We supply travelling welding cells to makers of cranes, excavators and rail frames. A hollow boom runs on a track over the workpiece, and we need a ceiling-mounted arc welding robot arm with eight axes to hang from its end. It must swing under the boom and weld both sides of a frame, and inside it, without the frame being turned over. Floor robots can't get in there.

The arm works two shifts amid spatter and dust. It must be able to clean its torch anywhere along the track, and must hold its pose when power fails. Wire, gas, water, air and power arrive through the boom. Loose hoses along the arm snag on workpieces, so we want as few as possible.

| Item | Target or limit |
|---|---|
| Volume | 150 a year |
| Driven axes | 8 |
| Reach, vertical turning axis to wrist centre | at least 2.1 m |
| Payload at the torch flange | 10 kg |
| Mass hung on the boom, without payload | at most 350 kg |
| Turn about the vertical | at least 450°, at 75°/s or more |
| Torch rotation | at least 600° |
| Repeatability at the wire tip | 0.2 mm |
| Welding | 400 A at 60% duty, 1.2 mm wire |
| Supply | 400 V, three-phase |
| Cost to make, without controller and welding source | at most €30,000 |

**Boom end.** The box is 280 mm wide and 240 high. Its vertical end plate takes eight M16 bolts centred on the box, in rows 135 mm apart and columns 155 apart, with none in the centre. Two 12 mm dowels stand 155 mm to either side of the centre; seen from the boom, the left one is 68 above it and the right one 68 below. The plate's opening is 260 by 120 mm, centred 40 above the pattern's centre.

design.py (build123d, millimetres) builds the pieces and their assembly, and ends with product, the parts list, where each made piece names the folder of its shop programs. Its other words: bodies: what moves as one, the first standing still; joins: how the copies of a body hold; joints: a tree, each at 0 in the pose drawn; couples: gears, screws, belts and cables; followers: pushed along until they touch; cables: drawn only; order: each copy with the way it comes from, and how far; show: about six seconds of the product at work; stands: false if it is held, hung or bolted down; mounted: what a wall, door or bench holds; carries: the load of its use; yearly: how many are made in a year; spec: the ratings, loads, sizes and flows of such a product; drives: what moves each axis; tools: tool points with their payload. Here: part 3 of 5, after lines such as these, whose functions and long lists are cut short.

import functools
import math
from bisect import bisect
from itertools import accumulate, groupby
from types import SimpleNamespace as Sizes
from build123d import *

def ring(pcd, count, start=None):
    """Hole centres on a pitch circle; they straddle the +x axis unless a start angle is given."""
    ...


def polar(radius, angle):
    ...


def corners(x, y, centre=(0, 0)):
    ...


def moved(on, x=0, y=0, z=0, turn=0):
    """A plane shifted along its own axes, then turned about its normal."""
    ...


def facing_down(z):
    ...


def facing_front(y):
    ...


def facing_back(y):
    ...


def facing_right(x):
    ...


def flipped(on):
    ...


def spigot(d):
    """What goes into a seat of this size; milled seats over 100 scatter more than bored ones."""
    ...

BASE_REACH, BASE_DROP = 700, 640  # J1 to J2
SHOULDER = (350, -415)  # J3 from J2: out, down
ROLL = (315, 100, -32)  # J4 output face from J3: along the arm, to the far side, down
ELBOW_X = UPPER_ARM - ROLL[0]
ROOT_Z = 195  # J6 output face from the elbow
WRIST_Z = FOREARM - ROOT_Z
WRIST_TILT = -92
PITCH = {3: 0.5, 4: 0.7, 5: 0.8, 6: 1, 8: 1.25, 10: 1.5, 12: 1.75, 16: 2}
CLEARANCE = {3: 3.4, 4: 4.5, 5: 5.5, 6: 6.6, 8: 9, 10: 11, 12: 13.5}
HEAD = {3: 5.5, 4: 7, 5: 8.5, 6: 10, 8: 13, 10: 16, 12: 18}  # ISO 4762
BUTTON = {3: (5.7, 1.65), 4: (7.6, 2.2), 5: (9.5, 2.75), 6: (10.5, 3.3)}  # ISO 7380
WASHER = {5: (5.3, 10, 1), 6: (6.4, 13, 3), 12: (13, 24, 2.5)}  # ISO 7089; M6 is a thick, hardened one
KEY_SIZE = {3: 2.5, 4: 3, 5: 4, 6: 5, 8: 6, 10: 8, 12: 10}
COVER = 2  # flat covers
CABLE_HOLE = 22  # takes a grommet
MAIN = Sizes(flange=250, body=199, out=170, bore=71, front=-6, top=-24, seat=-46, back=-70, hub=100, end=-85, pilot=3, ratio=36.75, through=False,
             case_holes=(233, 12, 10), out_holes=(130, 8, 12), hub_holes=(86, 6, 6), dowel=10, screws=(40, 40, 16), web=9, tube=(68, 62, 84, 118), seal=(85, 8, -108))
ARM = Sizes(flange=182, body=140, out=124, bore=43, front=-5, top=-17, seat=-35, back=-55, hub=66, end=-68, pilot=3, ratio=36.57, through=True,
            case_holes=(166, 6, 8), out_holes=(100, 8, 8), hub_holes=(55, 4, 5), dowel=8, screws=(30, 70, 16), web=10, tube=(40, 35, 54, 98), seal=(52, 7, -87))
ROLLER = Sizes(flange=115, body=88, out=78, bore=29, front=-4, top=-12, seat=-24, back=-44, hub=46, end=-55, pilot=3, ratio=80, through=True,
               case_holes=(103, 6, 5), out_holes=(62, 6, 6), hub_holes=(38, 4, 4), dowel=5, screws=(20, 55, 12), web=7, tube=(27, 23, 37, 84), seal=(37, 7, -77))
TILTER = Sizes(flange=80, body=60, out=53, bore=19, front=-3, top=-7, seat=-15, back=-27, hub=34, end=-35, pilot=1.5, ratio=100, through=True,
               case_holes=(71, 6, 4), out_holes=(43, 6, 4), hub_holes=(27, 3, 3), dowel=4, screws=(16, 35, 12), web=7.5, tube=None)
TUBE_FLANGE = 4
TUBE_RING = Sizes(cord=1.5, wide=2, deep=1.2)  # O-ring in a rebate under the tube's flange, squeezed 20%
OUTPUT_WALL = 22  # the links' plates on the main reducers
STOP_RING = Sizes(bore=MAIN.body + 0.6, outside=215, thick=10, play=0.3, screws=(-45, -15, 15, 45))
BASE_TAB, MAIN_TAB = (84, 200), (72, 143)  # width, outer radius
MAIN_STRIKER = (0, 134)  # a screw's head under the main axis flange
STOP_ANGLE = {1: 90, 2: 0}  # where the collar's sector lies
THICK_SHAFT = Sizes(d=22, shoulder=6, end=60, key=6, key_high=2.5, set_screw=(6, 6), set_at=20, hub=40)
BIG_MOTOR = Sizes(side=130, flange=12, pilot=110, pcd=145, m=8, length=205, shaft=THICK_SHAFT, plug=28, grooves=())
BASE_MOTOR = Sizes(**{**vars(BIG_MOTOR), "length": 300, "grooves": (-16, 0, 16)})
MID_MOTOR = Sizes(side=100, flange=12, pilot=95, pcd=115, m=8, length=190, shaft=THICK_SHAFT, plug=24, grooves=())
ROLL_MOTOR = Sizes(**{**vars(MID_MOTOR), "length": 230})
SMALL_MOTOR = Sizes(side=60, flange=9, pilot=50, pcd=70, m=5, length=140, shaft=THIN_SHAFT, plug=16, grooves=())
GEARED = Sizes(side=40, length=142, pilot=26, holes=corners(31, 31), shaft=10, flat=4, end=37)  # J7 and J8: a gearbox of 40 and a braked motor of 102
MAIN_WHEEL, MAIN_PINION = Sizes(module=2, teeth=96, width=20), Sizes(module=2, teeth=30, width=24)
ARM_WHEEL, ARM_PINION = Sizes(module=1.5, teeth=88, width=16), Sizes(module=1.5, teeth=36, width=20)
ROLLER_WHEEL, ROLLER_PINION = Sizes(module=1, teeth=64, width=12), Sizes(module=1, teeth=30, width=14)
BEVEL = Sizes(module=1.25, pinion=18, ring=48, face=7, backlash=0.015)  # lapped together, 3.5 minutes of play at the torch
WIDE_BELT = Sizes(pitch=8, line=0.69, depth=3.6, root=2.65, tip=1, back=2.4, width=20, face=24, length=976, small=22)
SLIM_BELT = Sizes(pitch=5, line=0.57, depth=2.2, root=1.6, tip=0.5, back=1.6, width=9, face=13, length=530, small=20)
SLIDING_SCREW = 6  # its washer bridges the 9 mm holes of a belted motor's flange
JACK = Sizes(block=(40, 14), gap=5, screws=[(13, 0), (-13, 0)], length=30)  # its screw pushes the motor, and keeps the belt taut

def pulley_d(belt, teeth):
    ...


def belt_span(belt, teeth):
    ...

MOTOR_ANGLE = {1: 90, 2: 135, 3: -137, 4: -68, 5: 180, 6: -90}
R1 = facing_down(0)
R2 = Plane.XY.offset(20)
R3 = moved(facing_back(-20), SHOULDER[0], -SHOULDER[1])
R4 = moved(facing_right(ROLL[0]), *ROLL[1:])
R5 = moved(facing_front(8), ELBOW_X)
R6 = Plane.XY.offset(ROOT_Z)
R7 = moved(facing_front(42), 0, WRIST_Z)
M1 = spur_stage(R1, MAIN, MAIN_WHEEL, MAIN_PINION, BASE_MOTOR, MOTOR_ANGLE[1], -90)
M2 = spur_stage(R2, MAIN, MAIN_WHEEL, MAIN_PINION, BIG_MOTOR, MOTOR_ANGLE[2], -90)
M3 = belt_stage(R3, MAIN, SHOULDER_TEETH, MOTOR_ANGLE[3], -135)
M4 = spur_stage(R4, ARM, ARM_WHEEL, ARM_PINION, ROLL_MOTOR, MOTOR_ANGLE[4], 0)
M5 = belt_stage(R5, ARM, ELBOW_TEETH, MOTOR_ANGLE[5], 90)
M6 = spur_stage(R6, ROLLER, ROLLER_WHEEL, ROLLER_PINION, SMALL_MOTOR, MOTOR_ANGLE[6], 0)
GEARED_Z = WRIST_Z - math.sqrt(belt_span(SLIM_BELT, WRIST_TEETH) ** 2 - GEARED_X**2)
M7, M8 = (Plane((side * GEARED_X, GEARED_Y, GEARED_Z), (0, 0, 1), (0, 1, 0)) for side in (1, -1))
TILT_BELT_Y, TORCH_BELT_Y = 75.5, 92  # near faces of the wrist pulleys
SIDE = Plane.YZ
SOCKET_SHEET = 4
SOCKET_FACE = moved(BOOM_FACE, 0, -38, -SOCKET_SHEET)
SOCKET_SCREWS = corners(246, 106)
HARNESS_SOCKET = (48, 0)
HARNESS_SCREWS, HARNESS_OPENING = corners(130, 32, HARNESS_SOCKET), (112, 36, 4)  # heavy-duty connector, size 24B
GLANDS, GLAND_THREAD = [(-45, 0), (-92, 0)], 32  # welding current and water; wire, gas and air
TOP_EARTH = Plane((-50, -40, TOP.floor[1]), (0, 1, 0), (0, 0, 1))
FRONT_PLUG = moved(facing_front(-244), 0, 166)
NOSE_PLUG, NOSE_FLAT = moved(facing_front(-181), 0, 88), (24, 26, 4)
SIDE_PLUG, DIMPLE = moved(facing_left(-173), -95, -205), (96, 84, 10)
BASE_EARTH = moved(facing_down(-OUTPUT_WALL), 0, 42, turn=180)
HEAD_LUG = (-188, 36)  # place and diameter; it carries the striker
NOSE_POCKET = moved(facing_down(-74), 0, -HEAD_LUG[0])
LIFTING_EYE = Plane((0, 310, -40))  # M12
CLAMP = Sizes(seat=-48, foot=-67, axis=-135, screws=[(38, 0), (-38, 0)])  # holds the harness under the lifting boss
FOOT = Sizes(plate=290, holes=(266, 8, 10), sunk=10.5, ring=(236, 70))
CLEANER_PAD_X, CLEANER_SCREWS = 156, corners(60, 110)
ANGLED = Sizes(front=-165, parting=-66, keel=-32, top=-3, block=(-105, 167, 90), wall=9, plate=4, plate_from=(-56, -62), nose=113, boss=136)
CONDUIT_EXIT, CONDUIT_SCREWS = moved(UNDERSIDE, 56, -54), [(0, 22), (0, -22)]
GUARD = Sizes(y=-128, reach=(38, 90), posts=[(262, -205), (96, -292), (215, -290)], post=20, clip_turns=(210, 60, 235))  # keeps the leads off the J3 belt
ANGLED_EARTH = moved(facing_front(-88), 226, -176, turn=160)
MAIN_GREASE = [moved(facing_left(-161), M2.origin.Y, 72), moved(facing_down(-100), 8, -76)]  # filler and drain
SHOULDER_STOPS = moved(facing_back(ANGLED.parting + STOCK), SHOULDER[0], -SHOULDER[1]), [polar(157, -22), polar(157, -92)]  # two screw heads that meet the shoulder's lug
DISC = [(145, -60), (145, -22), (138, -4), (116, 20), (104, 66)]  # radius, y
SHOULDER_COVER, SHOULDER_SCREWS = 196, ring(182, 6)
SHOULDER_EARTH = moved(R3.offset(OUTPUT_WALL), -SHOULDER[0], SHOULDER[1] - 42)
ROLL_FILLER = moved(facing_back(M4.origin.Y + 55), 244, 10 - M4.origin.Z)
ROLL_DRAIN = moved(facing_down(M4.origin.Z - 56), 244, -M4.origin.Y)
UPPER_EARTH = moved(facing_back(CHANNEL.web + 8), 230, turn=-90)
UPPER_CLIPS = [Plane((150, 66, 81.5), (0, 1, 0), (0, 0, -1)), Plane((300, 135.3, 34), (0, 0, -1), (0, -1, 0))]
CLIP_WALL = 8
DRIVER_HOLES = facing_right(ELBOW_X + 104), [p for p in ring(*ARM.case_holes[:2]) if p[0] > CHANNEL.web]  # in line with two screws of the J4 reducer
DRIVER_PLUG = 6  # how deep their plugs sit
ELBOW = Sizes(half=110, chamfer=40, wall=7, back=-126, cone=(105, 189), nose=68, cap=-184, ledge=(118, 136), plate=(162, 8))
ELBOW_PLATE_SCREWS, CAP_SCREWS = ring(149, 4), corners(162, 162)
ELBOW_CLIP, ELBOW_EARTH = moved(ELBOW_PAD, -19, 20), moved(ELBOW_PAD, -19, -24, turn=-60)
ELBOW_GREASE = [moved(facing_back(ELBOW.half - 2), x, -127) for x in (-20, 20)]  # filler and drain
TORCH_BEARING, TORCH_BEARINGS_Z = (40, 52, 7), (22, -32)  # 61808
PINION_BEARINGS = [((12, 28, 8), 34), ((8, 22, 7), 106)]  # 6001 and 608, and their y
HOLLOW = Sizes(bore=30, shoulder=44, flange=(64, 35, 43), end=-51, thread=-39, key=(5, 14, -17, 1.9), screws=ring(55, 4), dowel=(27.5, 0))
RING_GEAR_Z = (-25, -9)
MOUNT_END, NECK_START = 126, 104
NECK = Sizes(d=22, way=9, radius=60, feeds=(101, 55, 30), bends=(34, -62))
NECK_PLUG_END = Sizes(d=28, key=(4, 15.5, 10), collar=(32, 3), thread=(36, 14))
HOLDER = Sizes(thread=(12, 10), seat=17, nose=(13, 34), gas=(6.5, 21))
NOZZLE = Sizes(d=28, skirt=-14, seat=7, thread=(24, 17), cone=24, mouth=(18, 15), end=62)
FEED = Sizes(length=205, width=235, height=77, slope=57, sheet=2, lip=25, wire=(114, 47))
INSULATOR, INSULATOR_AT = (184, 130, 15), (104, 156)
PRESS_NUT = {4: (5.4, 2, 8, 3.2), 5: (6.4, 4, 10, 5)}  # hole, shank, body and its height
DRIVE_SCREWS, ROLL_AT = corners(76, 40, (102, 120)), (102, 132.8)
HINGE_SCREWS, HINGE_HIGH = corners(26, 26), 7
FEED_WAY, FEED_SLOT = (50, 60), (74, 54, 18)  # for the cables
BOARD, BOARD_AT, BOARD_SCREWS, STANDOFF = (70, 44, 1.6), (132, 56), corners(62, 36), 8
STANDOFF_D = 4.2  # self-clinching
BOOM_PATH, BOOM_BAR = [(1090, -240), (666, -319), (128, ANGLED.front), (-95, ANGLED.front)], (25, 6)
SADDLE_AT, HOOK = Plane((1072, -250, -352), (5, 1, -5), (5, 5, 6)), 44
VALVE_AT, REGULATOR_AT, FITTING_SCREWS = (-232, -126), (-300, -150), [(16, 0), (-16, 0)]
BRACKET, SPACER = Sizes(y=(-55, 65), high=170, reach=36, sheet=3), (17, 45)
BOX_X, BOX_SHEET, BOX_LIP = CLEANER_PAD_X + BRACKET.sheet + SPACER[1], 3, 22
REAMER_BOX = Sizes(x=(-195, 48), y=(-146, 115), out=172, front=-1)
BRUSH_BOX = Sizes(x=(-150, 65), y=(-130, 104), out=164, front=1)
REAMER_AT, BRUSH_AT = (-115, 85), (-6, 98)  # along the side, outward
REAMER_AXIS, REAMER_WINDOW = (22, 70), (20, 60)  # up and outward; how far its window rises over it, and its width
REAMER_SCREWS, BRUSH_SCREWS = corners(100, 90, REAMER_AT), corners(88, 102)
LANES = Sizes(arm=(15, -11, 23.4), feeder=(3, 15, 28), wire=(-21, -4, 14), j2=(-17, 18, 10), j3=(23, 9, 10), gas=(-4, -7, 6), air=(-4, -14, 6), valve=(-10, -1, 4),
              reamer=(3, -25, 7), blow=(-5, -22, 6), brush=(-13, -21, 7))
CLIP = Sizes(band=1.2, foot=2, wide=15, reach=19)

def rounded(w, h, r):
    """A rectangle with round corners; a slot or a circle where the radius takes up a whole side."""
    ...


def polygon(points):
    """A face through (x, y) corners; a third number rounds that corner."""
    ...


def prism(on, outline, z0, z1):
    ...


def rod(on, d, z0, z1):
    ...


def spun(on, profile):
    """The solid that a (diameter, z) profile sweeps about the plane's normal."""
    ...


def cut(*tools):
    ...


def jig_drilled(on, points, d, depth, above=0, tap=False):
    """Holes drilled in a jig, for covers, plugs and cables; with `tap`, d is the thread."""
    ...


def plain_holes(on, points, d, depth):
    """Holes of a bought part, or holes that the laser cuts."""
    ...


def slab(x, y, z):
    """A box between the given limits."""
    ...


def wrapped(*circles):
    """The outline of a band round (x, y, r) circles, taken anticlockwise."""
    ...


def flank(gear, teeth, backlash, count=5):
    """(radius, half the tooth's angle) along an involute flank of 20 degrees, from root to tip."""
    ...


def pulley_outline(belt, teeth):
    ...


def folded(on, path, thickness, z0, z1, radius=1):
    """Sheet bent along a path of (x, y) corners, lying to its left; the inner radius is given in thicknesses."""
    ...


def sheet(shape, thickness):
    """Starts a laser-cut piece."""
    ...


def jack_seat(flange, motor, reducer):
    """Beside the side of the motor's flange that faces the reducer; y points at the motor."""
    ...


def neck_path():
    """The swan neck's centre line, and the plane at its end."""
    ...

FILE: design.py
# ---------------------------------------------------------------- cleaning units; x runs along the arm's side, y up, z outward


def make_cleaner_bracket():
    t, (front, back), half = BRACKET.sheet, BRACKET.y, BRACKET.high / 2
    gusset = polygon([(-half, 5), (-half, -12), (-22, -BRACKET.reach, 8), (22, -BRACKET.reach, 8), (half, -12), (half, 5)])
    with BuildPart() as bracket:
        sheet(folded(facing_front(0), [(back, t), (front, t), (front, -BRACKET.reach)], t, -half, half) & prism(SIDE, gusset, front - 1, back + 1), t)
        plain_holes(Plane.XY.offset(t), CLEANER_SCREWS, CLEARANCE[8], t)
        plain_holes(Plane.XY.offset(t), [(0, 0)], CABLE_HOLE, t)
    return bracket.part


def hood_screws(box):
    return corners(box.x[1] - box.x[0] - 40, box.y[1] - box.y[0] - BOX_LIP - 6, (sum(box.x) / 2, sum(box.y) / 2))


def box_tray(box):
    """Inner wall, floor and roof, with two lips for the hood."""
    t, (low, high) = BOX_SHEET, box.y
    sheet(folded(SIDE, [(low + BOX_LIP, box.out), (low, box.out), (low, 0), (high, 0), (high, box.out), (high - BOX_LIP, box.out)], t, box.x[0] + 2 * t, box.x[1] - 2 * t), t)
    plain_holes(Plane.XY.offset(t), CLEANER_SCREWS, CLEARANCE[8], t)
    plain_holes(Plane.XY.offset(t), [(0, 0)], CABLE_HOLE, t)
    jig_drilled(Plane.XY.offset(box.out), hood_screws(box), PRESS_NUT[4][0], t + 1)


def box_hood(box, *windows):
    """Outer wall, front and back. The windows are outlines in (y, z) of the front."""
    t, (x0, x1) = BOX_SHEET, box.x
    top = box.out + t
    sheet(folded(facing_front(0), [(x1, 0), (x1, top), (x0, top), (x0, 0)], t, -box.y[1], -box.y[0]), t)
    plain_holes(Plane.XY.offset(top), hood_screws(box), CLEARANCE[4], t)
    front = x1 - t if box.front > 0 else x0
    cut(*(prism(SIDE, window, front, front + t) for window in windows))


def make_reamer_tray():
    with BuildPart() as tray:
        box_tray(REAMER_BOX)
        plain_holes(facing_front(REAMER_BOX.y[0]), REAMER_SCREWS, CLEARANCE[6], BOX_SHEET)
    return tray.part


def make_reamer_hood():
    (y, z), (over, wide) = REAMER_AXIS, REAMER_WINDOW
    band = polygon([(-96, 7, 2), (-24, 7, 2), (-24, z - wide / 2), (y + over, z - wide / 2, 2), (y + over, z + wide / 2, 2), (-24, z + wide / 2), (-24, 160, 2), (-96, 160, 2)])
    with BuildPart() as hood:
        box_hood(REAMER_BOX, band, Pos(-62, 92) * rounded(136, 136, 68) & Pos(-120, 92) * Face.make_rect(60, 200))
    return hood.part


def make_brush_tray():
    roof = moved(facing_back(BRUSH_BOX.y[1]), BRUSH_AT[0], -BRUSH_AT[1])
    with BuildPart() as tray:
        box_tray(BRUSH_BOX)
        cut(prism(roof, rounded(116, 74, 8), -BOX_SHEET, 0))
        jig_drilled(roof, BRUSH_SCREWS, PRESS_NUT[4][0], BOX_SHEET + 1)
    return tray.part


def make_brush_hood():
    with BuildPart() as hood:
        box_hood(BRUSH_BOX, Pos(-1, 81) * rounded(192, 146, 3), *(Pos(-97, z) * rounded(30, 30, 15) for z in (44, 122)))
    return hood.part


# ---------------------------------------------------------------- bought parts, to their outer sizes


def one(*solids, less=()):
    with BuildPart() as part:
        add(list(solids))
        if less:
            add(list(less), mode=Mode.SUBTRACT)
    return part.part


def hexagon(on, across, z0, z1):
    return prism(on, polygon(ring(across / math.cos(math.pi / 6), 6)), z0, z1)


def female(on, points, d, depth, pitch=None):
    """The tapped holes of a bought part, as the product lists them."""
    return [{"male": False, "d": d, "pitch": pitch or PITCH[d], "from": tuple(on.from_local_coords((*p, 0))), "to": tuple(on.from_local_coords((*p, -depth)))} for p in points]


def male(d, z0, z1, pitch=None):
    return [{"male": True, "d": d, "pitch": pitch or PITCH[d], "from": (0, 0, z0), "to": (0, 0, z1)}]


def holes(on, points, d, depth):
    return [rod(moved(on, *p), d, -depth, 0) for p in points]


@functools.cache
def cap_screw(m, length):
    """ISO 4762."""
    return one(spun(Plane.XY, [(0, -length), (m - 0.8, -length), (m, 0.4 - length), (m, 0), (HEAD[m], 0), (HEAD[m], 0.9 * m), (HEAD[m] - 0.2 * m, m), (0, m)]),
               less=[hexagon(Plane.XY, KEY_SIZE[m], 0.45 * m, m)])


@functools.cache
def button_screw(m, length):
    """ISO 7380."""
    d, high = BUTTON[m]
    return one(spun(Plane.XY, [(0, -length), (m - 0.8, -length), (m, 0.4 - length), (m, 0), (d, 0), (d, 0.15 * high), (0.9 * d, 0.4 * high), (0.7 * d, 0.78 * high), (0.45 * d, high), (0, high)]),
               less=[hexagon(Plane.XY, 0.62 * m, 0.4 * high, high)])


def sems_screw(m, length):
    """A cap screw with its captive washer; z = 0 is under the washer."""
    thick = WASHER[m][2]
    return one(Pos(0, 0, thick) * cap_screw(m, length), rod(Plane.XY, WASHER[m][1], 0, thick))


def hex_screw(m, length):
    """ISO 4017."""
    return one(rod(Plane.XY, m, -length, 0), hexagon(Plane.XY, HEAD[m], 0, 2 * m / 3))


def washer(m):
    hole, outside, thick = WASHER[m]
    return one(rod(Plane.XY, outside, 0, thick), less=[rod(Plane.XY, hole, 0, thick)])


def tube_ring(unit):
    """ISO 3601, drawn unsqueezed."""
    return one(Solid.make_torus(unit.tube[2] / 2 - TUBE_RING.wide + TUBE_RING.cord / 2, TUBE_RING.cord / 2))


def set_screw(m, length):
    """ISO 4026."""
    return one(rod(Plane.XY, m, -length, 0), less=[hexagon(Plane.XY, m / 2, -length / 2, 0)])


def dowel(d):
    """ISO 2338, two diameters long."""
    return one(spun(Plane.XY, [(0, 0), (d - 1, 0), (d, 0.6), (d, 2 * d - 0.6), (d - 1, 2 * d), (0, 2 * d)]))


def bearing_rings(d, outside, width):
    inner = d + 0.32 * (outside - d) + 0.8 * (d > 25)
    outer = inner + 0.2
    return one(rod(Plane.XY, inner, 0, width), less=[rod(Plane.XY, d, 0, width)]), one(rod(Plane.XY, outside, 0, width), less=[rod(Plane.XY, outer, 0, width)])


def reducer_case(unit):
    body, inside, (pcd, count, m) = spigot(unit.body), unit.out + 0.1, unit.case_holes
    profile = [(inside, unit.front), (body, unit.front), (body, unit.top), (unit.flange, unit.top), (unit.flange, unit.seat), (body, unit.seat), (body, unit.back + 1),
               (body - 1, unit.back), (inside, unit.back), (inside, unit.seat - 0.05), (inside + 4, unit.seat - 0.05), (inside + 4, unit.top + 0.05), (inside, unit.top + 0.05)]
    return one(spun(Plane.XY, profile), less=holes(Plane.XY.offset(unit.top), ring(pcd, count), CLEARANCE[m], unit.top - unit.seat))


def reducer_output(unit):
    outside, inside, (pcd, count, m) = spigot(unit.out), unit.hub + 0.1, unit.out_holes
    mouth = [(unit.bore, -TUBE_FLANGE), (unit.tube[2] + 0.1, -TUBE_FLANGE), (unit.tube[2] + 0.1, 0)] if unit.tube else [(unit.bore, 0)]
    profile = [*mouth, (outside - 1, 0), (outside, -0.5), (outside, unit.top), (outside + 4, unit.top), (outside + 4, unit.seat), (outside, unit.seat), (outside, unit.back),
               (inside, unit.back), (inside, unit.seat - 0.05), (inside + 2, unit.seat - 0.05), (inside + 2, unit.top + 0.05), (unit.bore, unit.top + 0.05)]
    bolts = holes(Plane.XY, ring(pcd, count), CLEARANCE[m], -unit.back) if unit.through else holes(Plane.XY, ring(pcd, count), m, 2 * m)
    return one(spun(Plane.XY, profile), less=bolts + (holes(Plane.XY, [(pcd / 2, 0)], unit.dowel, unit.dowel) if unit.dowel else []))


def reducer_input(unit):
    hub, (pcd, count, m) = spigot(unit.hub), unit.hub_holes
    profile = [(hub + 2, unit.top), (hub + 2, unit.seat), (hub, unit.seat), (hub, unit.end + 0.5), (hub - 1, unit.end), (unit.bore, unit.end), (unit.bore, unit.top)]
    return one(spun(Plane.XY, profile), less=holes(facing_down(unit.end), ring(pcd, count), m, 3 * m))


def shaft_seal(unit):
    """DIN 3760, form A, with the interference of its rubber rim and its lip."""
    seat, width, _ = unit.seal
    outside, lip = seat + 0.3, unit.tube[0] - 0.6
    return one(spun(Plane.XY, [(outside, 0), (outside, -width), (lip + 1, -width), (lip, -2), (lip + 4, -1), (lip + 5, 2 - width), (outside - 4, 2 - width), (outside - 4, 0)]))


def plug_place(motor):
    """Where the hybrid cable leaves a motor's plug."""
    return Plane((motor.side / 2 + motor.plug / 2, 1.5 * motor.plug, 0.3 * motor.side + 22 - motor.length), (1, 0, 0), (0, 1, 0))


def motor_stator(motor):
    """Flange, eight-sided frame with cooling grooves, brake and encoder housing, and the plug."""
    side, shaft, rear = motor.side, motor.shaft, 0.3 * motor.side - motor.length
    frame = lambda across, z0, z1: prism(Plane.XY, polygon([(*p, side / 20) for p in ring(across / math.cos(math.pi / 8), 8)]), z0, z1)
    plug = plug_place(motor)
    grooves = [prism(moved(Plane.XY, turn=a), Pos(side / 2, y) * Face.make_rect(10, 8), -motor.length, -60) for a in (45, 90, 135, 180, 225, 270, 315) for y in motor.grooves]
    return one(prism(Plane.XY, rounded(side, side, side / 11), -motor.flange, 0), rod(Plane.XY, spigot(motor.pilot), 0, 3), frame(side - 1, rear + 4, -motor.flange),
               frame(side - 6, rear, rear + 4), frame(side - 1, 3 - motor.length, rear), frame(side - 7, -motor.length, 3 - motor.length),
               prism(plug, rounded(motor.plug + 2, motor.plug + 6, 4), -2.3 * motor.plug, -0.8 * motor.plug), rod(plug, 0.8 * motor.plug, -motor.plug, 0),
               less=[*grooves, *holes(Plane.XY, ring(motor.pcd, 4), CLEARANCE[motor.m], motor.flange), rod(Plane.XY, shaft.d + 6.1, -20, 3), rod(Plane.XY, 0.5 * side + 0.1, rear + 29.95, -19.95)])


def motor_rotor(motor):
    shaft, rear = motor.shaft, 0.3 * motor.side - motor.length
    d = shaft.d - 0.02
    return one(spun(Plane.XY, [(0, rear + 30), (0.5 * motor.side, rear + 30), (0.5 * motor.side, -20), (shaft.d + 6, -20), (shaft.d + 6, shaft.shoulder), (d, shaft.shoulder),
                               (d, shaft.end - 1), (d - 2, shaft.end), (0, shaft.end)]),
               slab((0, shaft.d / 2 + shaft.key_high), (0.02 - shaft.key / 2, shaft.key / 2 - 0.02), (shaft.shoulder + 3, shaft.end - 4)))


def geared_case():
    """A right-angle gearbox with its servo motor along +x."""
    side, half = GEARED.side, GEARED.side / 2
    motor = Plane((0, 0, -half), (0, 1, 0), (1, 0, 0))
    return one(slab((-half, half), (-half, half), (-side, 0)), rod(Plane.XY, GEARED.pilot, 0, 2), prism(motor, rounded(side - 1, side - 1, 7), half, GEARED.length - half),
               slab((22, 40), (-6, 6), (-side - 8, -half)), less=[*holes(Plane.XY, GEARED.holes, 3, 8), rod(Plane.XY, GEARED.shaft + 0.1, -10, 2), rod(Plane.XY, 16.1, -16.05, -9.95)])


def geared_shaft():
    return one(rod(Plane.XY, GEARED.shaft - 0.02, -10, GEARED.end), rod(Plane.XY, 16, -16, -10), less=[slab((GEARED.flat, 9), (-9, 9), (6, 50))])


def flanged_pulley(belt, teeth, z0):
    z1, flange = z0 + belt.face, pulley_d(belt, teeth) + 5
    return [prism(Plane.XY, Face(pulley_outline(belt, teeth)), z0 + 1.5, z1 - 1.5), rod(Plane.XY, flange, z0, z0 + 1.5), rod(Plane.XY, flange, z1 - 1.5, z1)]


def drive_pulley():
    shaft = THICK_SHAFT
    return one(*flanged_pulley(WIDE_BELT, WIDE_BELT.small, shaft.end - WIDE_BELT.face), rod(Plane.XY, shaft.hub, shaft.shoulder, shaft.end - 2),
               less=[rod(Plane.XY, shaft.d, 0, 70), slab((0, shaft.d / 2 + shaft.key_high + 0.3), (-shaft.key / 2, shaft.key / 2), (0, 70)),
                     rod(moved(facing_right(0), 0, shaft.set_at), shaft.set_screw[0], 0, 30)])


def wrist_pulley(teeth):
    """The flat in its bore carries the torque; the set screw keeps it on."""
    d_bore = rod(Plane.XY, GEARED.shaft, -1, 20).cut(slab((GEARED.flat + 0.02, 9), (-9, 9), (-1, 20)))
    return one(*flanged_pulley(SLIM_BELT, teeth, 0), less=[d_bore, rod(moved(facing_right(0), 0, SLIM_BELT.face / 2), 4, 0, 30)])


def timing_belt(belt, teeth):
    """Lies on the large pulley at the origin and on the small one along +x; its teeth are left out."""
    band = lambda over: wrapped((0, 0, pulley_d(belt, teeth) / 2 + over), (belt_span(belt, teeth), 0, pulley_d(belt, belt.small) / 2 + over))
    margin = (belt.face - belt.width) / 2
    return one(prism(Plane.XY, band(belt.back) - band(0), -margin - belt.width, -margin))


def bevel_gear(teeth, mate, phase):
    """Straight bevel teeth on their root cone. The apex is the origin, and the gear lies toward -z."""
    m, cone = BEVEL.module, math.atan2(teeth, mate)
    length = m * teeth / 2 / math.sin(cone)
    virtual, small = teeth / math.cos(cone), 1 - BEVEL.face / length
    at = lambda over: (m * teeth / 2 + over * math.cos(cone), -length * math.cos(cone) + over * math.sin(cone))
    side = [(r * math.cos(math.radians(a)) - m * virtual / 2, r * math.sin(math.radians(a))) for r, a in flank(BEVEL, virtual, BEVEL.backlash)]
    side[0] = (-1.9 * m, side[0][1])
    heel = [Vector(at(over)[0], way * half, at(over)[1]) for way in (1, -1) for over, half in side[::way]]
    tooth = Solid.make_loft([Wire.make_polygon(heel), Wire.make_polygon([p * small for p in heel])], ruled=True)
    root, under = at(-1.3 * m), at(-2.2 * m)
    profile = [(2 * root[0] * small, root[1] * small), (2 * root[0], root[1]), (2 * under[0], under[1])]
    return [tooth.rotate(Axis.Z, (k + phase) * 360 / teeth) for k in range(teeth)], profile


def ring_gear():
    teeth, cone = bevel_gear(BEVEL.ring, BEVEL.pinion, 0)
    (back, front), d = RING_GEAR_Z, TORCH_BEARING[0]
    hub = spun(Plane.XY, [(d + 0.02, front), (HOLLOW.shoulder, front), (HOLLOW.shoulder, cone[0][1]), *cone, (cone[2][0], back + 4), (HOLLOW.shoulder, back + 4), (HOLLOW.shoulder, back), (d + 0.02, back)])
    return one(hub, *teeth, less=[slab((0, d / 2 + 1.2), (-HOLLOW.key[0] / 2, HOLLOW.key[0] / 2), (back, front))])


def pinion_shaft():
    """Cut in one with its shaft; z runs toward the wrist centre, so the shaft lies below."""
    teeth, cone = bevel_gear(BEVEL.pinion, BEVEL.ring, 0.5)
    (first, _, width), y = PINION_BEARINGS[0]
    (last, _, last_width), last_y = PINION_BEARINGS[1]
    shaft = spun(Plane.XY, [(0, cone[0][1]), *cone, (16, cone[2][1]), (16, -y), (first, -y), (first, -y - width), (GEARED.shaft, -y - width), (GEARED.shaft, -last_y),
                            (last, -last_y), (last, -last_y - last_width), (0, -last_y - last_width)])
    return one(shaft, *teeth, less=[slab((GEARED.flat + 0.01, 9), (-9, 9), (-last_y, -TORCH_BELT_Y))])


def shaft_key():
    """DIN 6885-3, form A."""
    key, long, _, deep = HOLLOW.key
    return one(prism(Plane.XY, rounded(long - 0.04, key - 0.02, key / 2 - 0.01), -deep, 3 - deep))


def locknut():
    """KM 8."""
    return one(rod(Plane.XY, 58, -9, 0), less=[rod(Plane.XY, TORCH_BEARING[0], -9, 0), *(prism(moved(Plane.XY, turn=a), Pos(29, 0) * Face.make_rect(5, 6), -9, 0) for a in (0, 90, 180, 270))])


def neck_key(play=0):
    wide, reach, long = NECK_PLUG_END.key
    return slab((0, reach + play), (-(wide + play) / 2, (wide + play) / 2), (MOUNT_END - long - play, MOUNT_END))


def torch_mount():
    """Collision switch with a bellows; its keyed socket passes current, water, gas and wire to the neck."""
    face, (thread, long), socket = HOLLOW.flange[2], NECK_PLUG_END.thread, NECK_PLUG_END.d
    folds = [(d, z + k * 8) for k in range(6) for d, z in ((44, 58), (44, 61), (39, 63), (39, 64))]
    return one(spun(Plane.XY, [(NECK.way, face - 4), (spigot(HOLLOW.bore), face - 4), (spigot(HOLLOW.bore), face), (64, face), (64, face + 6), (44, face + 6), *folds, (40, 106),
                               (40, MOUNT_END - long), (thread, MOUNT_END - long), (thread, MOUNT_END), (socket, MOUNT_END), (socket, NECK_START - 0.5), (NECK.way, NECK_START - 0.5)]),
               less=[*holes(Plane.XY.offset(face + 6), HOLLOW.screws, CLEARANCE[4], 6), *holes(facing_down(face), [HOLLOW.dowel], 4, 4.5), neck_key(0.04)])


def swan_neck():
    """The current tube lies insulated in a dead jacket; the water between them cools the seats of tip holder and nozzle."""
    (path, end), (collar, thick), (thread, top), plug = neck_path(), NECK_PLUG_END.collar, NOZZLE.thread, spigot(NECK_PLUG_END.d)
    tube = lambda d: Solid.sweep(Plane.XY.offset(NECK_START) * rounded(d, d, d / 2), path)
    foot = spun(Plane.XY, [(0, NECK_START), (plug - 2, NECK_START), (plug, NECK_START + 1), (plug, MOUNT_END), (collar, MOUNT_END), (collar, MOUNT_END + thick), (0, MOUNT_END + thick)])
    head = spun(end, [(0, NOZZLE.skirt), (NOZZLE.d - 4, NOZZLE.skirt), (NOZZLE.d, NOZZLE.skirt + 3), (NOZZLE.d, NOZZLE.seat), (thread, NOZZLE.seat), (thread, top), (0, top)])
    return one(tube(NECK.d), foot, neck_key(), head, less=[tube(NECK.way), rod(end, NECK.way, -1, top), rod(end, HOLDER.thread[0], top - HOLDER.thread[1] - 2, top)])


def neck_nut():
    """Captive on the neck; it draws the neck's collar onto the mount."""
    (thread, long), lip = NECK_PLUG_END.thread, MOUNT_END + NECK_PLUG_END.collar[1]
    return one(spun(Plane.XY, [(thread, MOUNT_END - long + 3), (42, MOUNT_END - long + 3), (42, lip - 3), (34, lip + 6), (NECK.d + 0.4, lip + 6), (NECK.d + 0.4, lip), (thread, lip)]))


def tip_holder():
    """Wire and gas pass its middle; z = 0 is the neck's end."""
    (thread, long), (nose, end), (way, outlets), seat = HOLDER.thread, HOLDER.nose, HOLDER.gas, HOLDER.seat
    return one(spun(Plane.XY, [(way, seat - long), (thread, seat - long), (thread, seat), (nose + 2, seat), (nose, seat + 1), (nose, end), (6, end), (6, outlets + 3), (way, outlets + 3)]),
               less=[rod(moved(facing_right(0), 0, outlets), 3, -nose, nose)])


def gas_nozzle():
    (thread, top), (lip, mouth), seat = NOZZLE.thread, NOZZLE.mouth, NOZZLE.seat
    return one(spun(Plane.XY, [(thread, seat), (NOZZLE.d, seat), (NOZZLE.d, NOZZLE.cone), (lip, NOZZLE.end), (mouth, NOZZLE.end), (mouth, NOZZLE.end - 7),
                               (thread - 2, NOZZLE.cone), (thread - 2, top + 2), (thread, top + 2)]))


def contact_tip():
    return one(spun(Plane.XY, [(1.3, -8), (6, -8), (6, 0), (8, 0), (8, 18), (5, 25), (1.3, 25)]))


def hose_sleeve():
    """Lines the hollow shaft, and ends behind it as a bend guard."""
    return one(spun(Plane.XY, [(25, 86), (HOLLOW.bore - 1, 86), (HOLLOW.bore - 1, 18), (HOLLOW.bore + 0.8, 16), (HOLLOW.bore + 0.8, 0), (33, 0), (33, -8), (29, -40), (25, -40)]))


def screw_plug():
    return one(rod(Plane.XY, 12, -12, 0), rod(Plane.XY, 17, 0, 3), less=[hexagon(Plane.XY, 6, -4, 3)])


def blanking_plug():
    return one(spun(Plane.XY, [(0, 0), (15.4, 0), (15.4, -6), (14, -9), (0, -9)]))


def harness_socket():
    return one(prism(Plane.XY, rounded(140, 43, 5), 0, 4), prism(Plane.XY, rounded(120, 42, 6), 4, 28), prism(Plane.XY, rounded(110, 34, 4), -16, 0),
               less=[prism(Plane.XY, rounded(112, 34, 4), 12, 28), *holes(Plane.XY.offset(4), [(x - HARNESS_SOCKET[0], y) for x, y in HARNESS_SCREWS], CLEARANCE[4], 4)])


def bulkhead(thread, across, out, way, inside=12):
    """A fitting with a thread through a wall, a hexagon and a nose."""
    return one(rod(Plane.XY, thread, -inside, 0), hexagon(Plane.XY, across, 0, 5), spun(Plane.XY, [(0, 5), (across - 1, 5), (across - 1, out - 4), (across - 5, out), (0, out)]),
               less=[rod(Plane.XY, way, -inside, out)])


def insulating_bush(thread, way):
    return one(spun(Plane.XY, [(way + 0.1, -12), (thread, -12), (thread, 0), (thread + 8, 0), (thread + 8, 3), (way + 0.1, 3)]))


def hex_spacer():
    across, long = SPACER
    return one(hexagon(Plane.XY, across, 0, long), rod(Plane.XY, 8, -16, 0), less=[rod(Plane.XY, 8, long - 16, long)])


def thin_nut(thread, across, high):
    return one(hexagon(Plane.XY, across, 0, high), less=[rod(Plane.XY, thread, 0, high)])


def press_nut(m):
    """Self-clinching; z = 0 is the back of the sheet."""
    hole, shank, body, high = PRESS_NUT[m]
    return one(rod(Plane.XY, hole + 0.06, 0.1 - shank, 0), rod(Plane.XY, body, 0, high), less=[rod(Plane.XY, m, -shank, high)])


def grommet(ribs):
    """The membrane that its cables pierce is left out."""
    shank = [(CABLE_HOLE + over, -2.5 * k - z) for k in range(ribs) for over, z in ((0, 1), (1, 1), (0, 2.5))] or [(CABLE_HOLE, -3), (CABLE_HOLE + 2, -3), (CABLE_HOLE, -5)]
    return one(spun(Plane.XY, [(17.6, 2), (26, 2), (28, 0), (CABLE_HOLE, 0), *shank, (17.6, shank[-1][1])]))


def edge_guard():
    """Lines the cable way through the side plate and the feeder's floor, with a lip on each side."""
    grown = lambda by: rounded(FEED_SLOT[0] + 2 * by, FEED_SLOT[1] + 2 * by, FEED_SLOT[2] + by)
    back = -FEED.sheet - ANGLED.plate
    return one(prism(Plane.XY, grown(2.5), 0, 1.5), prism(Plane.XY, grown(0), back, 0), prism(Plane.XY, grown(0.8), back - 1.5, back), less=[prism(Plane.XY, grown(-2), back - 2, 2)])


def earth_lug():
    """A ring lug with teeth that bite into the casting; its barrel looks along +x."""
    return one(prism(Plane.XY, Pos(2, 0) * rounded(15, 11, 5.5), 0, 1.5), rod(moved(facing_right(0), 0, 3.2), 6, 7, 17), less=[rod(Plane.XY, WASHER[6][0], 0, 2)])


def push_button():
    return one(rod(Plane.XY, 12, -14, 0), spun(Plane.XY, [(0, 0), (16, 0), (16, 8), (13, 9), (13, 14), (0, 14)]))


def harness_clamp():
    """A split ring whose rubber insert grips each lead; the harness runs along z, and y is up."""
    foot = CLAMP.foot - CLAMP.axis
    return one(rod(Plane.XY, 76, -12, 12), slab((-20, 20), (30, foot), (-12, 12)), slab((-48, 48), (foot - 14, foot), (-12, 12)),
               less=[*(rod(moved(Plane.XY, -x, y), d + 0.4, -12, 12) for x, y, d in vars(LANES).values()), *holes(facing_back(foot), CLAMP.screws, 6, 14)])


def clip_axis(lane):
    """Where a loom passes its clip, in the plane of the clip's screw."""
    return moved(facing_back(0), CLIP.reach + (lane[2] - LANES.arm[2]) / 2, -lane[2] / 2 - CLIP.band)


def loom_clip(lane, nut=False):
    """DIN 3016, rubber-lined; the one for a screw from outside has a captive nut."""
    axis, half = clip_axis(lane), CLIP.wide / 2
    return one(rod(axis, lane[2] + 2 * CLIP.band, -half, half), slab((-6, axis.origin.X), (-half, half), (0, CLIP.foot)), *[hexagon(Plane.XY, 8, 0, 6)] * nut,
               less=[rod(axis, lane[2], -half, half), rod(Plane.XY, 5 if nut else CLEARANCE[5], 0, 6)])


def wire_drive():
    """Frame, inlet and outlet blocks, geared pressure roll with its lever, and the insulated worm gear motor. In the feeder's frame."""
    (v, w), floor = FEED.wire, FEED.sheet + INSULATOR[2]
    motor, idler = Plane((0, 186, 45), (0, 1, 0), (1, 0, 0)), moved(Plane.XY, ROLL_AT[0], 2 * v - ROLL_AT[1])
    wire = Plane((0, v, w), (0, 1, 0), (1, 0, 0))
    return one(slab((40, 176), (92, 148), (floor, floor + 8)), slab((40, 58), (100, 128), (floor, w + 14)), slab((150, 176), (100, 128), (floor, w + 14)),
               slab((76, 128), (112, 200), (floor, 37)), rod(motor, 52, 40, 166), slab((76, 128), (92, 112), (floor, 37)), rod(idler, 37, 41, 53), rod(idler, 12, 37, 58),
               prism(idler, Pos(-4, 0) * rounded(56, 14, 7), 55, 62),
               less=[*holes(Plane.XY.offset(floor + 8), DRIVE_SCREWS, CLEARANCE[4], 8), rod(wire, 12, 40, 52), rod(wire, 3, 40, 176), rod(wire, 16, 160, 176),
                     rod(moved(Plane.XY, *ROLL_AT), 12.1, 28, 37), rod(moved(Plane.XY, *ROLL_AT), 18.1, 21.95, 28.05)])


def feed_roll():
    return one(spun(Plane.XY, [(0, 22), (18, 22), (18, 28), (12, 28), (12, 41), (37, 41), (37, 46), (35.5, 47), (37, 48), (37, 53), (18, 53), (18, 60), (0, 60)]))


def wire_inlet():
    return one(spun(Plane.XY, [(3, -10), (12, -10), (12, 0), (16, 0), (16, 46), (20, 46), (20, 58), (15, 58), (15, 64), (19, 64), (19, 78), (10, 80), (10, 98), (3, 98)]))


def conduit_sleeve():
    return one(spun(Plane.XY, [(9.8, 88), (24, 88), (27, 91), (27, 160), (24, 166), (22.4, 166), (22.4, 98), (9.8, 98)]))


def torch_socket():
    return one(spun(Plane.XY, [(3, -14), (16, -14), (16, 0), (34, 0), (34, 76), (24, 76), (24, 60), (3, 60)]))


def torch_nut():
    return one(spun(Plane.XY, [(8, -14), (24, -14), (24, 0), (36, 0), (36, 24), (24, 24), (24, 8), (8, 8)]))


def torch_plug():
    return one(spun(Plane.XY, [(8, -14), (24, -14), (24, 0), (40, 0), (42, 2), (42, 66), (40, 68), (30, 68), (30, 78), (31.5, 78), (29, 84), (25, 84), (25, 10), (8, 10)]))


def bend_guard():
    ribs = [(d, 22 + 12 * k + z) for k in range(11) for d, z in ((33, 0), (39, 3), (39, 7), (33, 10))]
    return one(spun(Plane.XY, [(29.1, 0), (40, 0), (38, 20), *ribs, (30, 160), (25, 160), (25, 16), (29.1, 16)]))


def hinge_leaf(moving):
    """One leaf of a torque hinge; the fixed one has the outer knuckles and the pin."""
    axis, side = Plane((0, 0, HINGE_HIGH), (0, 1, 0), (1, 0, 0)), 1 if moving else -1
    leaf = prism(Plane.XY, Pos(0, 14 * side) * rounded(46, 14, 4), 0, 6)
    knuckles = [(-7.9, 7.9)] if moving else [(-19, -8), (8, 19)]
    solids = [s for x in knuckles for s in (rod(axis, 13, *x), slab(x, sorted((0, 8 * side)), (0.2, 6)))]
    screw_holes = holes(Plane.XY.offset(6), [p for p in HINGE_SCREWS if p[1] * side > 0], CLEARANCE[4], 6)
    return one(leaf, *solids, less=[*screw_holes, rod(axis, 6.05, -8, 8)]) if moving else one(leaf, *solids, rod(axis, 6, -9, 9), less=screw_holes)


def standoff():
    """Self-clinching; z = 0 is the back of the sheet."""
    return one(rod(Plane.XY, STANDOFF_D, 0, FEED.sheet + STANDOFF), less=[rod(Plane.XY, 3, 0, FEED.sheet + STANDOFF)])


def conduit_clamp():
    return one(prism(Plane.XY, rounded(50, 58, 4), 0, 8), prism(Plane.XY, rounded(44, 32, 4), 8, 30), less=[rod(Plane.XY, 22, 0, 30), *holes(Plane.XY.offset(8), CONDUIT_SCREWS, CLEARANCE[5], 8)])


def balancer():
    """A spring drum under a shackle; the origin is the shackle's pin."""
    t, drum = BOOM_BAR[1], moved(Plane.XY, 0, -104, BOOM_BAR[1] / 2)
    legs = [prism(Plane.XY, Pos(0, -15) * rounded(14, 46, 7), z, z + 7) for z in (-7.2, t + 0.2)]
    return one(*legs, slab((-5, 5), (-52, -32), (-4, t + 4)), spun(drum, [(0, -22), (104, -22), (112, -16), (112, -2), (116, -2), (116, 2), (112, 2), (112, 16), (104, 22), (38, 22), (36, 34), (22, 36), (20, 42), (0, 42)]),
               rod(Plane((48, -128, t / 2), (0, 0, 1), (0.45, -0.9, 0)), 16, 0, 44), less=[rod(Plane.XY, 6, -8, 0), rod(Plane.XY, CLEARANCE[6], t, t + 8)])


def hose_saddle():
    """A split clamp on the hose package, with its bail and the snap hook for the balancer's rope."""
    bail = Solid.make_torus(22, 2.5, Plane((-52, 0, 0), (1, 0, 0), (0, 1, 0)))
    hook = Pos(-72 - HOOK / 2, 0) * (rounded(HOOK + 6, 20, 10) - rounded(HOOK, 14, 7))
    return one(rod(Plane.XY, 44, -14, 14), slab((-36, 32), (-9, 9), (-11, 11)), bail, prism(Plane.XY, hook.face(), -1.5, 1.5), less=[rod(Plane.XY, 24, -14, 14)])


def gas_valve():
    return one(prism(Plane.XY, rounded(44, 26, 3), 0, 6), slab((-10, 10), (-14, 14), (6, 34)), prism(moved(Plane.XY, 0, 36), rounded(46, 46, 5), 2, 40),
               slab((-8, 8), (58, 68), (10, 30)), less=holes(Plane.XY.offset(6), FITTING_SCREWS, CLEARANCE[4], 6))


def air_regulator():
    """Filter, regulator and gauge, with the blow-out valve's coil on top."""
    stem = Plane((0, 0, 28), (1, 0, 0), (0, 1, 0))
    return one(prism(Plane.XY, rounded(44, 26, 3), 0, 6), slab((-10, 10), (-14, 14), (6, 28)), rod(stem, 44, -32, -8), rod(stem, 20, -10, 10), rod(stem, 40, 8, 34),
               rod(stem, 16, -90, -30), slab((-15, 15), (33, 56), (16, 40)), rod(moved(Plane.XY, 0, -50), 34, 30, 52), less=holes(Plane.XY.offset(6), FITTING_SCREWS, CLEARANCE[4], 6))


def reamer_station():
    """Air motor with its reamer, the nozzle clamp and the wire cutter; z is up from the box's floor, -x the front."""
    y, z = REAMER_AT[1] - REAMER_AXIS[1], REAMER_AXIS[0] - REAMER_BOX.y[0] - BOX_SHEET
    spindle = Plane((0, y, z), (0, 1, 0), (-1, 0, 0))
    return one(prism(Plane.XY, rounded(120, 110, 6), 0, 12), slab((-20, 40), (-30, y + 32), (12, 205)), slab((-62, -20), (-62, 30), (70, 112)), rod(spindle, 44, 20, 46), rod(spindle, 14, 46, 70),
               *(slab((-66, -20), (y + jaw - 6, y + jaw + 6), (z - 28, z + 28)) for jaw in (-26, 26)), slab((-58, 10), (30, 62), (60, 96)), less=holes(facing_down(0), corners(100, 90), 6, 12))


def brush_motor():
    """A gear motor that stands on the box's roof; z is up, +x the front."""
    spindle = Plane((0, 0, -96), (0, 1, 0), (1, 0, 0))
    return one(prism(Plane.XY, rounded(128, 114, 5), 0, 6), prism(moved(Plane.XY, -10), rounded(84, 70, 8), 6, 190), prism(moved(Plane.XY, -10), rounded(96, 92, 14), 190, 262),
               prism(moved(Plane.XY, -10), rounded(60, 60, 10), 262, 318), prism(moved(Plane.XY, -16), rounded(76, 70, 8), -140, 0),
               less=[*holes(Plane.XY.offset(6), BRUSH_SCREWS, CLEARANCE[4], 6), rod(spindle, 14.1, 0, 30), rod(spindle, 20.1, -8.05, 0.05)])


def brush_shaft():
    return one(spun(Plane.XY, [(0, -8), (20, -8), (20, 0), (14, 0), (14, 34), (10, 34), (10, 55), (0, 55)]))


def wire_brush():
    return one(spun(Plane.XY, [(10, 34), (62, 34), (68, 38), (68, 48), (62, 52), (26, 52), (24, 49), (10, 49)]))


# ---------------------------------------------------------------- where each copy stands, and how it gets there

F1 = Pos(0, 0, BASE_DROP - SHOULDER[1] - ROLL[2] - ELBOW.cap)
F2 = F1 * Pos(0, BASE_REACH, -BASE_DROP)
F3 = F2 * Pos(SHOULDER[0], 0, SHOULDER[1])
F4 = F3 * Pos(*ROLL)
F5 = F4 * Pos(ELBOW_X, -ROLL[1], 0)
F6 = F5 * Pos(0, 0, ROOT_Z)
F7 = F6 * Pos(0, 0, WRIST_Z) * Rot(0, WRIST_TILT, 0)
UP, DOWN, FRONT, BACK, LEFT, RIGHT = (0, 0, 1), (0, 0, -1), (0, -1, 0), (0, 1, 0), (-1, 0, 0), (1, 0, 0)

places, bodies, joins, joints, couples, followers = {}, {"frame": []}, [], [], [], []


def within(frame, on=Plane.XY):
    return Plane((frame.location if isinstance(frame, Plane) else frame) * on.location)


def place(piece, body, *spots):
    """Sets copies of a piece on a body, and gives their names."""
    first = len(places.setdefault(piece, [])) + 1
    places[piece] += [on.location for on in spots]
    names = [f"{piece}-{first + k}" for k in range(len(spots))]
    bodies.setdefault(body, []).extend(names)
    return names


def put(copies, way=None, travel=300):
    return {"put": copies} if way is None else {"put": copies, "from": tuple(way), "travel": travel}


def fit(piece, body, on, way=None, travel=300):
    """One copy that comes down the plane's normal, or from another side."""
    return put(place(piece, body, on), way or on.z_dir, travel)


def screws(kind, m, length, body, on, points=((0, 0),), travel=None):
    return put(place(f"{kind} screw M{m}x{length}", body, *(moved(on, *p) for p in points)), on.z_dir, travel or length + 60)


def washered(m, length, body, on, points, travel=None):
    """Cap screws, each on a washer."""
    rings = put(place(f"Washer M{m}", body, *(moved(on, *p) for p in points)), on.z_dir, travel or length + 60)
    return [rings, screws("Cap", m, length, body, on.offset(WASHER[m][2]), points, travel)]


def earth_point(body, on, travel):
    return [fit("Earth lug", body, on, travel=travel), screws("Cap", 6, 12, body, on.offset(1.5), travel=travel)]


def pin(d, body, into, on):
    """A dowel, pressed half its length into a face."""
    return pressed(f"Dowel {d}x{2 * d}", body, into, [on.offset(-d)], 40)


def group(name, steps, way, travel=300):
    """What is built on the bench and goes on as one."""
    steps[0] = steps[0] if "group" in steps[0] else put(steps[0]["put"])
    return [{"group": name, "steps": steps}, put([f"@{name}"], way, travel)]


def hinge_joint(name, on, moves, axis, **more):
    joints.append({"name": name, "type": "hinge", "on": on, "moves": moves, "at": tuple(axis.origin), "axis": tuple(axis.z_dir), **more})


def radial(on, radius, z):
    """A plane across a set screw that stands on +x."""
    return within(on, moved(facing_right(radius), 0, z))


def bearing(name, inner_body, outer_body, on, way, travel=150):
    return put(place(f"{name} inner ring", inner_body, on) + place(f"{name} outer ring", outer_body, on), way, travel)


def drive(joint, carrier, link, reducer, unit, size, wheel, angle, output=None, raised=()):
    """A reducer with all that is screwed to it. Gives the steps, which each joint takes in its own order."""
    output, hub, rotor = output or reducer, moved(reducer, z=unit.end + unit.pilot, turn=angle), f"{joint} input"
    (case_pcd, cases, case_m), (out_pcd, outs, out_m), (hub_pcd, hubs, hub_m) = unit.case_holes, unit.out_holes, unit.hub_holes
    parts = place(f"{size} reducer case", carrier, reducer) + place(f"{size} reducer output", link, output) + place(f"{size} reducer input", rotor, moved(reducer, turn=angle))
    if unit.through:
        out_screws = [screws("Cap", out_m, unit.screws[1], link, flipped(output.offset(unit.back)), ring(out_pcd, outs))]
    else:
        out_screws = [screws("Sems", out_m, unit.screws[1], link, output.offset(OUTPUT_WALL), ring(out_pcd, outs))]
    case_holes = [p for p in ring(case_pcd, cases) if all(math.dist(p, q) > 1 for q in raised)]
    steps = Sizes(parts=parts, hub=hub, wheel=fit(wheel, rotor, hub, -hub.z_dir),
                  hub_screws=screws("Cap", hub_m, unit.screws[2], rotor, flipped(hub.offset(-unit.web)), ring(hub_pcd, hubs)),
                  case_screws=screws("Cap", case_m, unit.screws[0], carrier, reducer.offset(unit.top), case_holes), out_screws=out_screws, inserts=[])
    if unit.tube:
        steps.inserts = [fit(f"O-ring {unit.tube[2] - 2 * TUBE_RING.wide}x{TUBE_RING.cord}", link, output.offset(TUBE_RING.deep / 2 - TUBE_FLANGE), travel=40),
                         fit(f"{size} guide tube", link, output)]
    steps.dowel = pin(unit.dowel, link, parts[1], moved(output, out_pcd / 2))  # pressed while an anvil reaches the output's back, before the wheel covers it
    hinge_joint(rotor, carrier, rotor, reducer)
    couples.append({"follows": rotor, "drive": joint, "ratio": -unit.ratio, "between": [parts[2], parts[1]], "unit": True})
    return steps


def raised_screws(angle):
    return [polar(MAIN.case_holes[0] / 2, angle + step) for step in STOP_RING.screws]

def travelling_stop(joint, carrier, reducer, angle, piece, tab, striker):
    """Collar, raised screws and ring. At mid-travel the striker stands over the collar's sector, and the tab opposite."""
    name, seat, (pcd, _, m) = f"{joint} stop ring", reducer.offset(MAIN.top), MAIN.case_holes
    steps = [fit("Stop collar", carrier, moved(seat, turn=angle), travel=60), screws("Cap", m, MAIN.screws[0] + STOP_RING.thick, carrier, seat.offset(STOP_RING.thick), raised_screws(angle)),
             fit(piece, name, moved(seat, z=STOP_RING.thick + STOP_RING.play, turn=angle + 180), travel=60)]
    swing = 180 - STOP_RING.screws[-1] - math.degrees(math.asin((tab[0] + HEAD[m]) / pcd))
    hinge_joint(name, carrier, name, reducer, range=[-swing, swing])
    followers.append({"joint": name, "between": [steps[-1]["put"][0], striker["put"][0]], "pushed": True})
    return steps


def seal(size, housing, body, reducer, unit):
    step = fit(f"{size} shaft seal", body, reducer.offset(unit.seal[2]))
    joins.append([step["put"][0], housing, "press"])
    return step


def servo(joint, carrier, name, motor, flange, shaft, pinion, slides=False):
    """A motor with its pinion or pulley; `shaft` is the flange's plane, turned as the teeth need it."""
    rotor, key, (m, length) = f"{joint} rotor", motor.shaft.d / 2 + motor.shaft.key_high, motor.shaft.set_screw
    parts = place(f"{name} motor", carrier, flange) + place(f"{name} rotor", rotor, shaft)
    bench = [put(parts), fit(pinion, rotor, shaft, travel=80), screws("Set", m, length, rotor, radial(shaft, key + length, motor.shaft.set_at))]
    seats = (carrier, flipped(flange.offset(-motor.flange)), ring(motor.pcd, 4), motor.length + 20)
    bolts = washered(SLIDING_SCREW, 25, *seats) if slides else [screws("Cap", motor.m, 25 if motor.m > 5 else 16, *seats)]
    hinge_joint(rotor, carrier, rotor, flange)
    return Sizes(parts=parts, pinion=bench[1]["put"][0], steps=[*group(f"{joint} motor", bench, -flange.z_dir, motor.length), *bolts])


def geared_servo(joint, carrier, name, motor, flange, stage, piece, wheel, pinion):
    shaft = Plane(flange.origin, moved(stage.hub, turn=180 / pinion.teeth).x_dir, flange.z_dir)
    unit = servo(joint, carrier, name, motor, flange, shaft, piece)
    couples.append({"follows": f"{joint} rotor", "drive": f"{joint} input", "ratio": -wheel.teeth / pinion.teeth, "between": [unit.pinion, stage.wheel["put"][0]]})
    return unit


def belt(piece, body, on, follows, leads, pulleys):
    copy = place(piece, body, on)
    couples.append({"follows": follows, "drive": leads, "between": pulleys, "belt": copy[0]})
    return {"put": copy, "in_place": "wound"}  # an endless belt, hooked on while its motor is slid in


def belted_servo(joint, carrier, name, motor, flange, stage, piece):
    unit = servo(joint, carrier, name, motor, flange, flange, "Motor pulley", slides=True)
    unit.belt = belt(piece, carrier, stage.hub, f"{joint} rotor", f"{joint} input", [unit.pinion, stage.wheel["put"][0]])
    seat, side = jack_seat(flange, motor, stage.hub), JACK.block[1]
    outward = within(seat, moved(facing_front(-side / 2), 0, side / 2))
    bench = [fit("Jack block", carrier, seat), fit("Nut M6", carrier, outward, travel=20), screws("Hex", 6, JACK.length, carrier, outward.offset(JACK.length - side - JACK.gap))]
    unit.steps += [*group(f"{joint} jack", bench, seat.z_dir, 220), screws("Cap", 5, 25, carrier, seat.offset(side), JACK.screws, 220)]
    return unit


def cover(piece, body, on, points, m=4, length=8, thickness=COVER):
    return [fit(piece, body, on, travel=80), screws("Button", m, length, body, on.offset(thickness), points)]


def pressed(piece, body, into, spots, travel=20, how="press"):
    """Nuts, standoffs or grommets that are pushed into a piece."""
    copies = place(piece, body, *spots)
    joins.extend([copy, into, how] for copy in copies)
    return put(copies, spots[0].z_dir, travel)


def press_nuts(m, body, into, seats, points, wall):
    return pressed(f"Press nut M{m}", body, into, [flipped(moved(seat, *p, -wall)) for seat in seats for p in points])


def plugs(body, frame, *seats):
    return [fit("Screw plug", body, within(frame, on), travel=30) for on in seats]


def through_wall(piece, nut, body, on, points, wall):
    """Fittings that a thin nut holds from behind."""
    spots = [moved(on, *p) for p in points]
    return [put(place(piece, body, *spots), on.z_dir, 60), put(place(nut, body, *(flipped(s.offset(-wall)) for s in spots)), -on.z_dir, 24)]


# The eight axes. Ranges count from the pose as drawn; the controller ends them, and on J1 to J3 a stop stands 2 to 4 degrees further.
J7_AXIS = within(F6, R7)
hinge_joint("J1", "frame", "base arm", within(F1, R1), range=[-270, 270])
hinge_joint("J2", "base arm", "angled arm", within(F2, R2), range=[-180, 360])
hinge_joint("J3", "angled arm", "shoulder", within(F2, R3), range=[-102, 168])
hinge_joint("J4", "shoulder", "upper arm", within(F3, R4), range=[-120, 120])
hinge_joint("J5", "upper arm", "elbow", within(F4, R5), range=[-225, 45])
hinge_joint("J6", "elbow", "forearm", within(F5, R6), range=[-180, 180])
hinge_joint("J7", "forearm", "wrist", J7_AXIS, range=[-135 + WRIST_TILT, 135 + WRIST_TILT])
hinge_joint("J8", "wrist", "torch", within(F7), range=[-360, 360])

# J1: the rotating base
j1 = drive("J1", "frame", "base arm", within(F1, R1), MAIN, "Main", "Main wheel", MOTOR_ANGLE[1], raised=raised_screws(STOP_ANGLE[1]))
m1 = geared_servo("J1", "frame", "Base", BASE_MOTOR, within(F1, M1), j1, "Main pinion", MAIN_WHEEL, MAIN_PINION)
sockets = within(F1, SOCKET_FACE.offset(SOCKET_SHEET))
base_striker = fit("Striker", "base arm", within(F1, moved(Plane.XY, 0, HEAD_LUG[0], MAIN.pilot)), travel=40)
main_striker = screws("Cap", 10, 16, "base arm", within(F2, flipped(moved(R2, *MAIN_STRIKER, -MAIN.pilot))))
clamp = within(F1, Plane((0, LIFTING_EYE.origin.Y, CLAMP.axis), LEFT, BACK))
base_steps = [
    put(place("Top housing", "frame", within(F1))),
    seal("Main", "Top housing-1", "frame", within(F1, R1), MAIN),
    *group("J1 reducer", [put(j1.parts), j1.dowel, j1.wheel, j1.hub_screws, *j1.inserts], DOWN), j1.case_screws,
    *travelling_stop("J1", "frame", within(F1, R1), STOP_ANGLE[1], "Base stop ring", BASE_TAB, base_striker),
    *earth_point("frame", within(F1, TOP_EARTH), 260), *m1.steps,
    *group("socket plate", [fit("Socket plate", "frame", sockets.offset(-SOCKET_SHEET)), fit("Harness socket", "frame", moved(sockets, *HARNESS_SOCKET), travel=60),
                            screws("Cap", 4, 8, "frame", sockets.offset(4), HARNESS_SCREWS), *through_wall("Gland", "Gland nut", "frame", sockets, GLANDS, SOCKET_SHEET)], BACK, 80),
    screws("Cap", 5, 12, "frame", sockets, SOCKET_SCREWS),
    *plugs("frame", F1, FRONT_PLUG, NOSE_PLUG, SIDE_PLUG),
    *group("base arm", [fit("Base arm", "base arm", within(F1)), base_striker, screws("Cap", 10, 80, "base arm", within(F1, NOSE_POCKET)),
                        {"put": place("Harness clamp", "base arm", clamp), "path": [(0, 0, -10), (0, -280, 30), (0, 0, -200)]},
                        screws("Cap", 6, 30, "base arm", within(F1, moved(Plane.XY, 0, LIFTING_EYE.origin.Y, CLAMP.seat)), CLAMP.screws)], DOWN),
    *j1.out_screws, *earth_point("base arm", within(F1, BASE_EARTH), 200),
    *group("main axis flange", [fit("Main axis flange", "base arm", within(F2, R2)), main_striker,
                                pin(MAIN.dowel, "base arm", "Main axis flange-1", within(F2, moved(R2, FOOT.holes[0] / 2, 0, OUTPUT_WALL)))], DOWN, 100),
    screws("Cap", FOOT.holes[2], 30, "base arm", within(F2, flipped(R2.offset(FOOT.sunk - MAIN.pilot))), ring(*FOOT.holes[:2])),
]

# J2 and J3: the angled arm holds both drives
j2 = drive("J2", "angled arm", "base arm", within(F2, R2), MAIN, "Main", "Main wheel", MOTOR_ANGLE[2], raised=raised_screws(STOP_ANGLE[2]))
j3 = drive("J3", "angled arm", "shoulder", within(F2, R3), MAIN, "Main", "Shoulder pulley", MOTOR_ANGLE[3])
m2 = geared_servo("J2", "angled arm", "Main", BIG_MOTOR, within(F2, M2), j2, "Main pinion", MAIN_WHEEL, MAIN_PINION)
m3 = belted_servo("J3", "angled arm", "Main", BIG_MOTOR, within(F2, M3), j3, "Shoulder belt")
guard = within(F2, facing_front(GUARD.y))
guard_clips = [moved(guard, *post, COVER, turn) for post, turn in zip(GUARD.posts, GUARD.clip_turns)]
angled_steps = [
    *group("angled arm", [fit("Angled arm", "angled arm", within(F2)), seal("Main", "Angled arm-1", "angled arm", within(F2, R2), MAIN),
                          *group("J2 reducer", [put(j2.parts), j2.dowel, j2.wheel, j2.hub_screws, *j2.inserts], UP), j2.case_screws,
                          *travelling_stop("J2", "angled arm", within(F2, R2), STOP_ANGLE[2], "Main stop ring", MAIN_TAB, main_striker), *plugs("angled arm", F2, *MAIN_GREASE), *m2.steps,
                          *group("J3 reducer", [put(j3.parts), j3.dowel, j3.wheel, j3.hub_screws, *j3.inserts], BACK), j3.case_screws, *m3.steps, m3.belt,
                          screws("Cap", 12, 16, "angled arm", within(F2, SHOULDER_STOPS[0]), SHOULDER_STOPS[1]), *earth_point("angled arm", within(F2, ANGLED_EARTH), 120),
                          fit("Belt guard", "angled arm", guard, travel=80), *(fit(f"{name} clip", "angled arm", on, travel=80) for name, on in zip(("Arm loom", "Feeder loom", "Tube"), guard_clips)),
                          screws("Cap", 5, 12, "angled arm", guard.offset(COVER + CLIP.foot), GUARD.posts)], DOWN),
    {**j2.out_screws[0], "travel": 560},
    fit("Shoulder housing", "shoulder", within(F3), BACK), *j3.out_screws, *earth_point("shoulder", within(F3, SHOULDER_EARTH), 120),
    *cover("Shoulder cover", "shoulder", within(F3, facing_back(DISC[-1][1])), SHOULDER_SCREWS),
]

# J4 and J5: the upper arm
j4 = drive("J4", "shoulder", "upper arm", within(F3, R4), ARM, "Arm", "Roll wheel", MOTOR_ANGLE[4])
j5 = drive("J5", "upper arm", "elbow", within(F4, R5), ARM, "Arm", "Elbow pulley", MOTOR_ANGLE[5])
m4 = geared_servo("J4", "shoulder", "Roll", ROLL_MOTOR, within(F3, M4), j4, "Roll pinion", ARM_WHEEL, ARM_PINION)
m5 = belted_servo("J5", "upper arm", "Elbow", MID_MOTOR, within(F4, M5), j5, "Elbow belt")
upper_clips = [within(F4, on) for on in UPPER_CLIPS]
upper_steps = [
    seal("Arm", "Shoulder housing-1", "shoulder", within(F3, R4), ARM), *plugs("shoulder", F3, ROLL_FILLER), fit("Drain plug", "shoulder", within(F3, ROLL_DRAIN), travel=30),
    *group("upper arm", [put(j4.parts), *j4.inserts, j4.dowel, fit("Upper arm", "upper arm", within(F4), RIGHT), *j4.out_screws, j4.wheel, j4.hub_screws], RIGHT),
    {**j4.case_screws, "travel": ELBOW_X + 180},
    pressed("Blanking plug", "upper arm", "Upper arm-1", [within(F4, moved(DRIVER_HOLES[0], *p, -DRIVER_PLUG)) for p in DRIVER_HOLES[1]]),
    *m4.steps, *earth_point("upper arm", within(F4, UPPER_EARTH), 140),
    *({"put": place("Nut clip", "upper arm", on), "path": path} for on, path in zip(upper_clips, ([(0, 0, -70), (0, 140, 0)], [(0, -30, 0), (-110, 0, -20), (0, 100, 0)]))),
    *(screws("Button", 5, 16, "upper arm", flipped(on.offset(-CLIP_WALL))) for on in upper_clips),
    *group("J5 reducer", [put(j5.parts), *j5.inserts, j5.dowel], FRONT), j5.case_screws,
    fit("Elbow housing", "elbow", within(F5), FRONT), *j5.out_screws, j5.wheel, j5.hub_screws, *m5.steps, m5.belt,
    *earth_point("elbow", within(F5, ELBOW_EARTH), 240), *plugs("elbow", F5, *ELBOW_GREASE),
]

# J6: the forearm
j6 = drive("J6", "elbow", "forearm", within(F5, R6), ROLLER, "Forearm", "Forearm wheel", MOTOR_ANGLE[6])
m6 = geared_servo("J6", "elbow", "Forearm", SMALL_MOTOR, within(F5, M6), j6, "Forearm pinion", ROLLER_WHEEL, ROLLER_PINION)
motor_plate = within(F5, Plane.XY.offset(M6.origin.Z))
forearm_steps = [
    *group("J6 reducer", [put(j6.parts), *j6.inserts, j6.dowel], UP), j6.case_screws,
    fit("Forearm", "forearm", within(F6)), *j6.out_screws, j6.wheel, j6.hub_screws,
    *group("J6 motor plate", [fit("Roll motor plate", "elbow", motor_plate), seal("Forearm", "Roll motor plate-1", "elbow", within(F5, R6), ROLLER), *m6.steps], DOWN, 400),
    screws("Cap", 5, 16, "elbow", flipped(motor_plate), ELBOW_PLATE_SCREWS, 300),
    fit("Arm loom clip", "elbow", within(F5, ELBOW_CLIP), DOWN, 140), screws("Cap", 5, 10, "elbow", within(F5, ELBOW_CLIP.offset(CLIP.foot)), travel=160),
]

# J7 and J8: the hollow wrist. The J8 pinion's shaft runs through the J7 reducer.
wrist, pinion_axis = within(F7), within(F7, Plane((0, 0, 0), (0, 0, 1), FRONT))
towards = lambda motor: math.degrees(math.atan2(GEARED_Z - WRIST_Z, motor.origin.X))
j7 = drive("J7", "forearm", "wrist", J7_AXIS, TILTER, "Wrist", "Tilt pulley", towards(M7), within(F7, facing_front(R7.origin.Y)))
hinge_joint("J8 pinion", "wrist", "J8 pinion", pinion_axis)
couples.append({"follows": "J8 pinion", "drive": "J8", "ratio": -BEVEL.ring / BEVEL.pinion, "between": ["Bevel pinion-1", "Bevel ring gear-1"]})
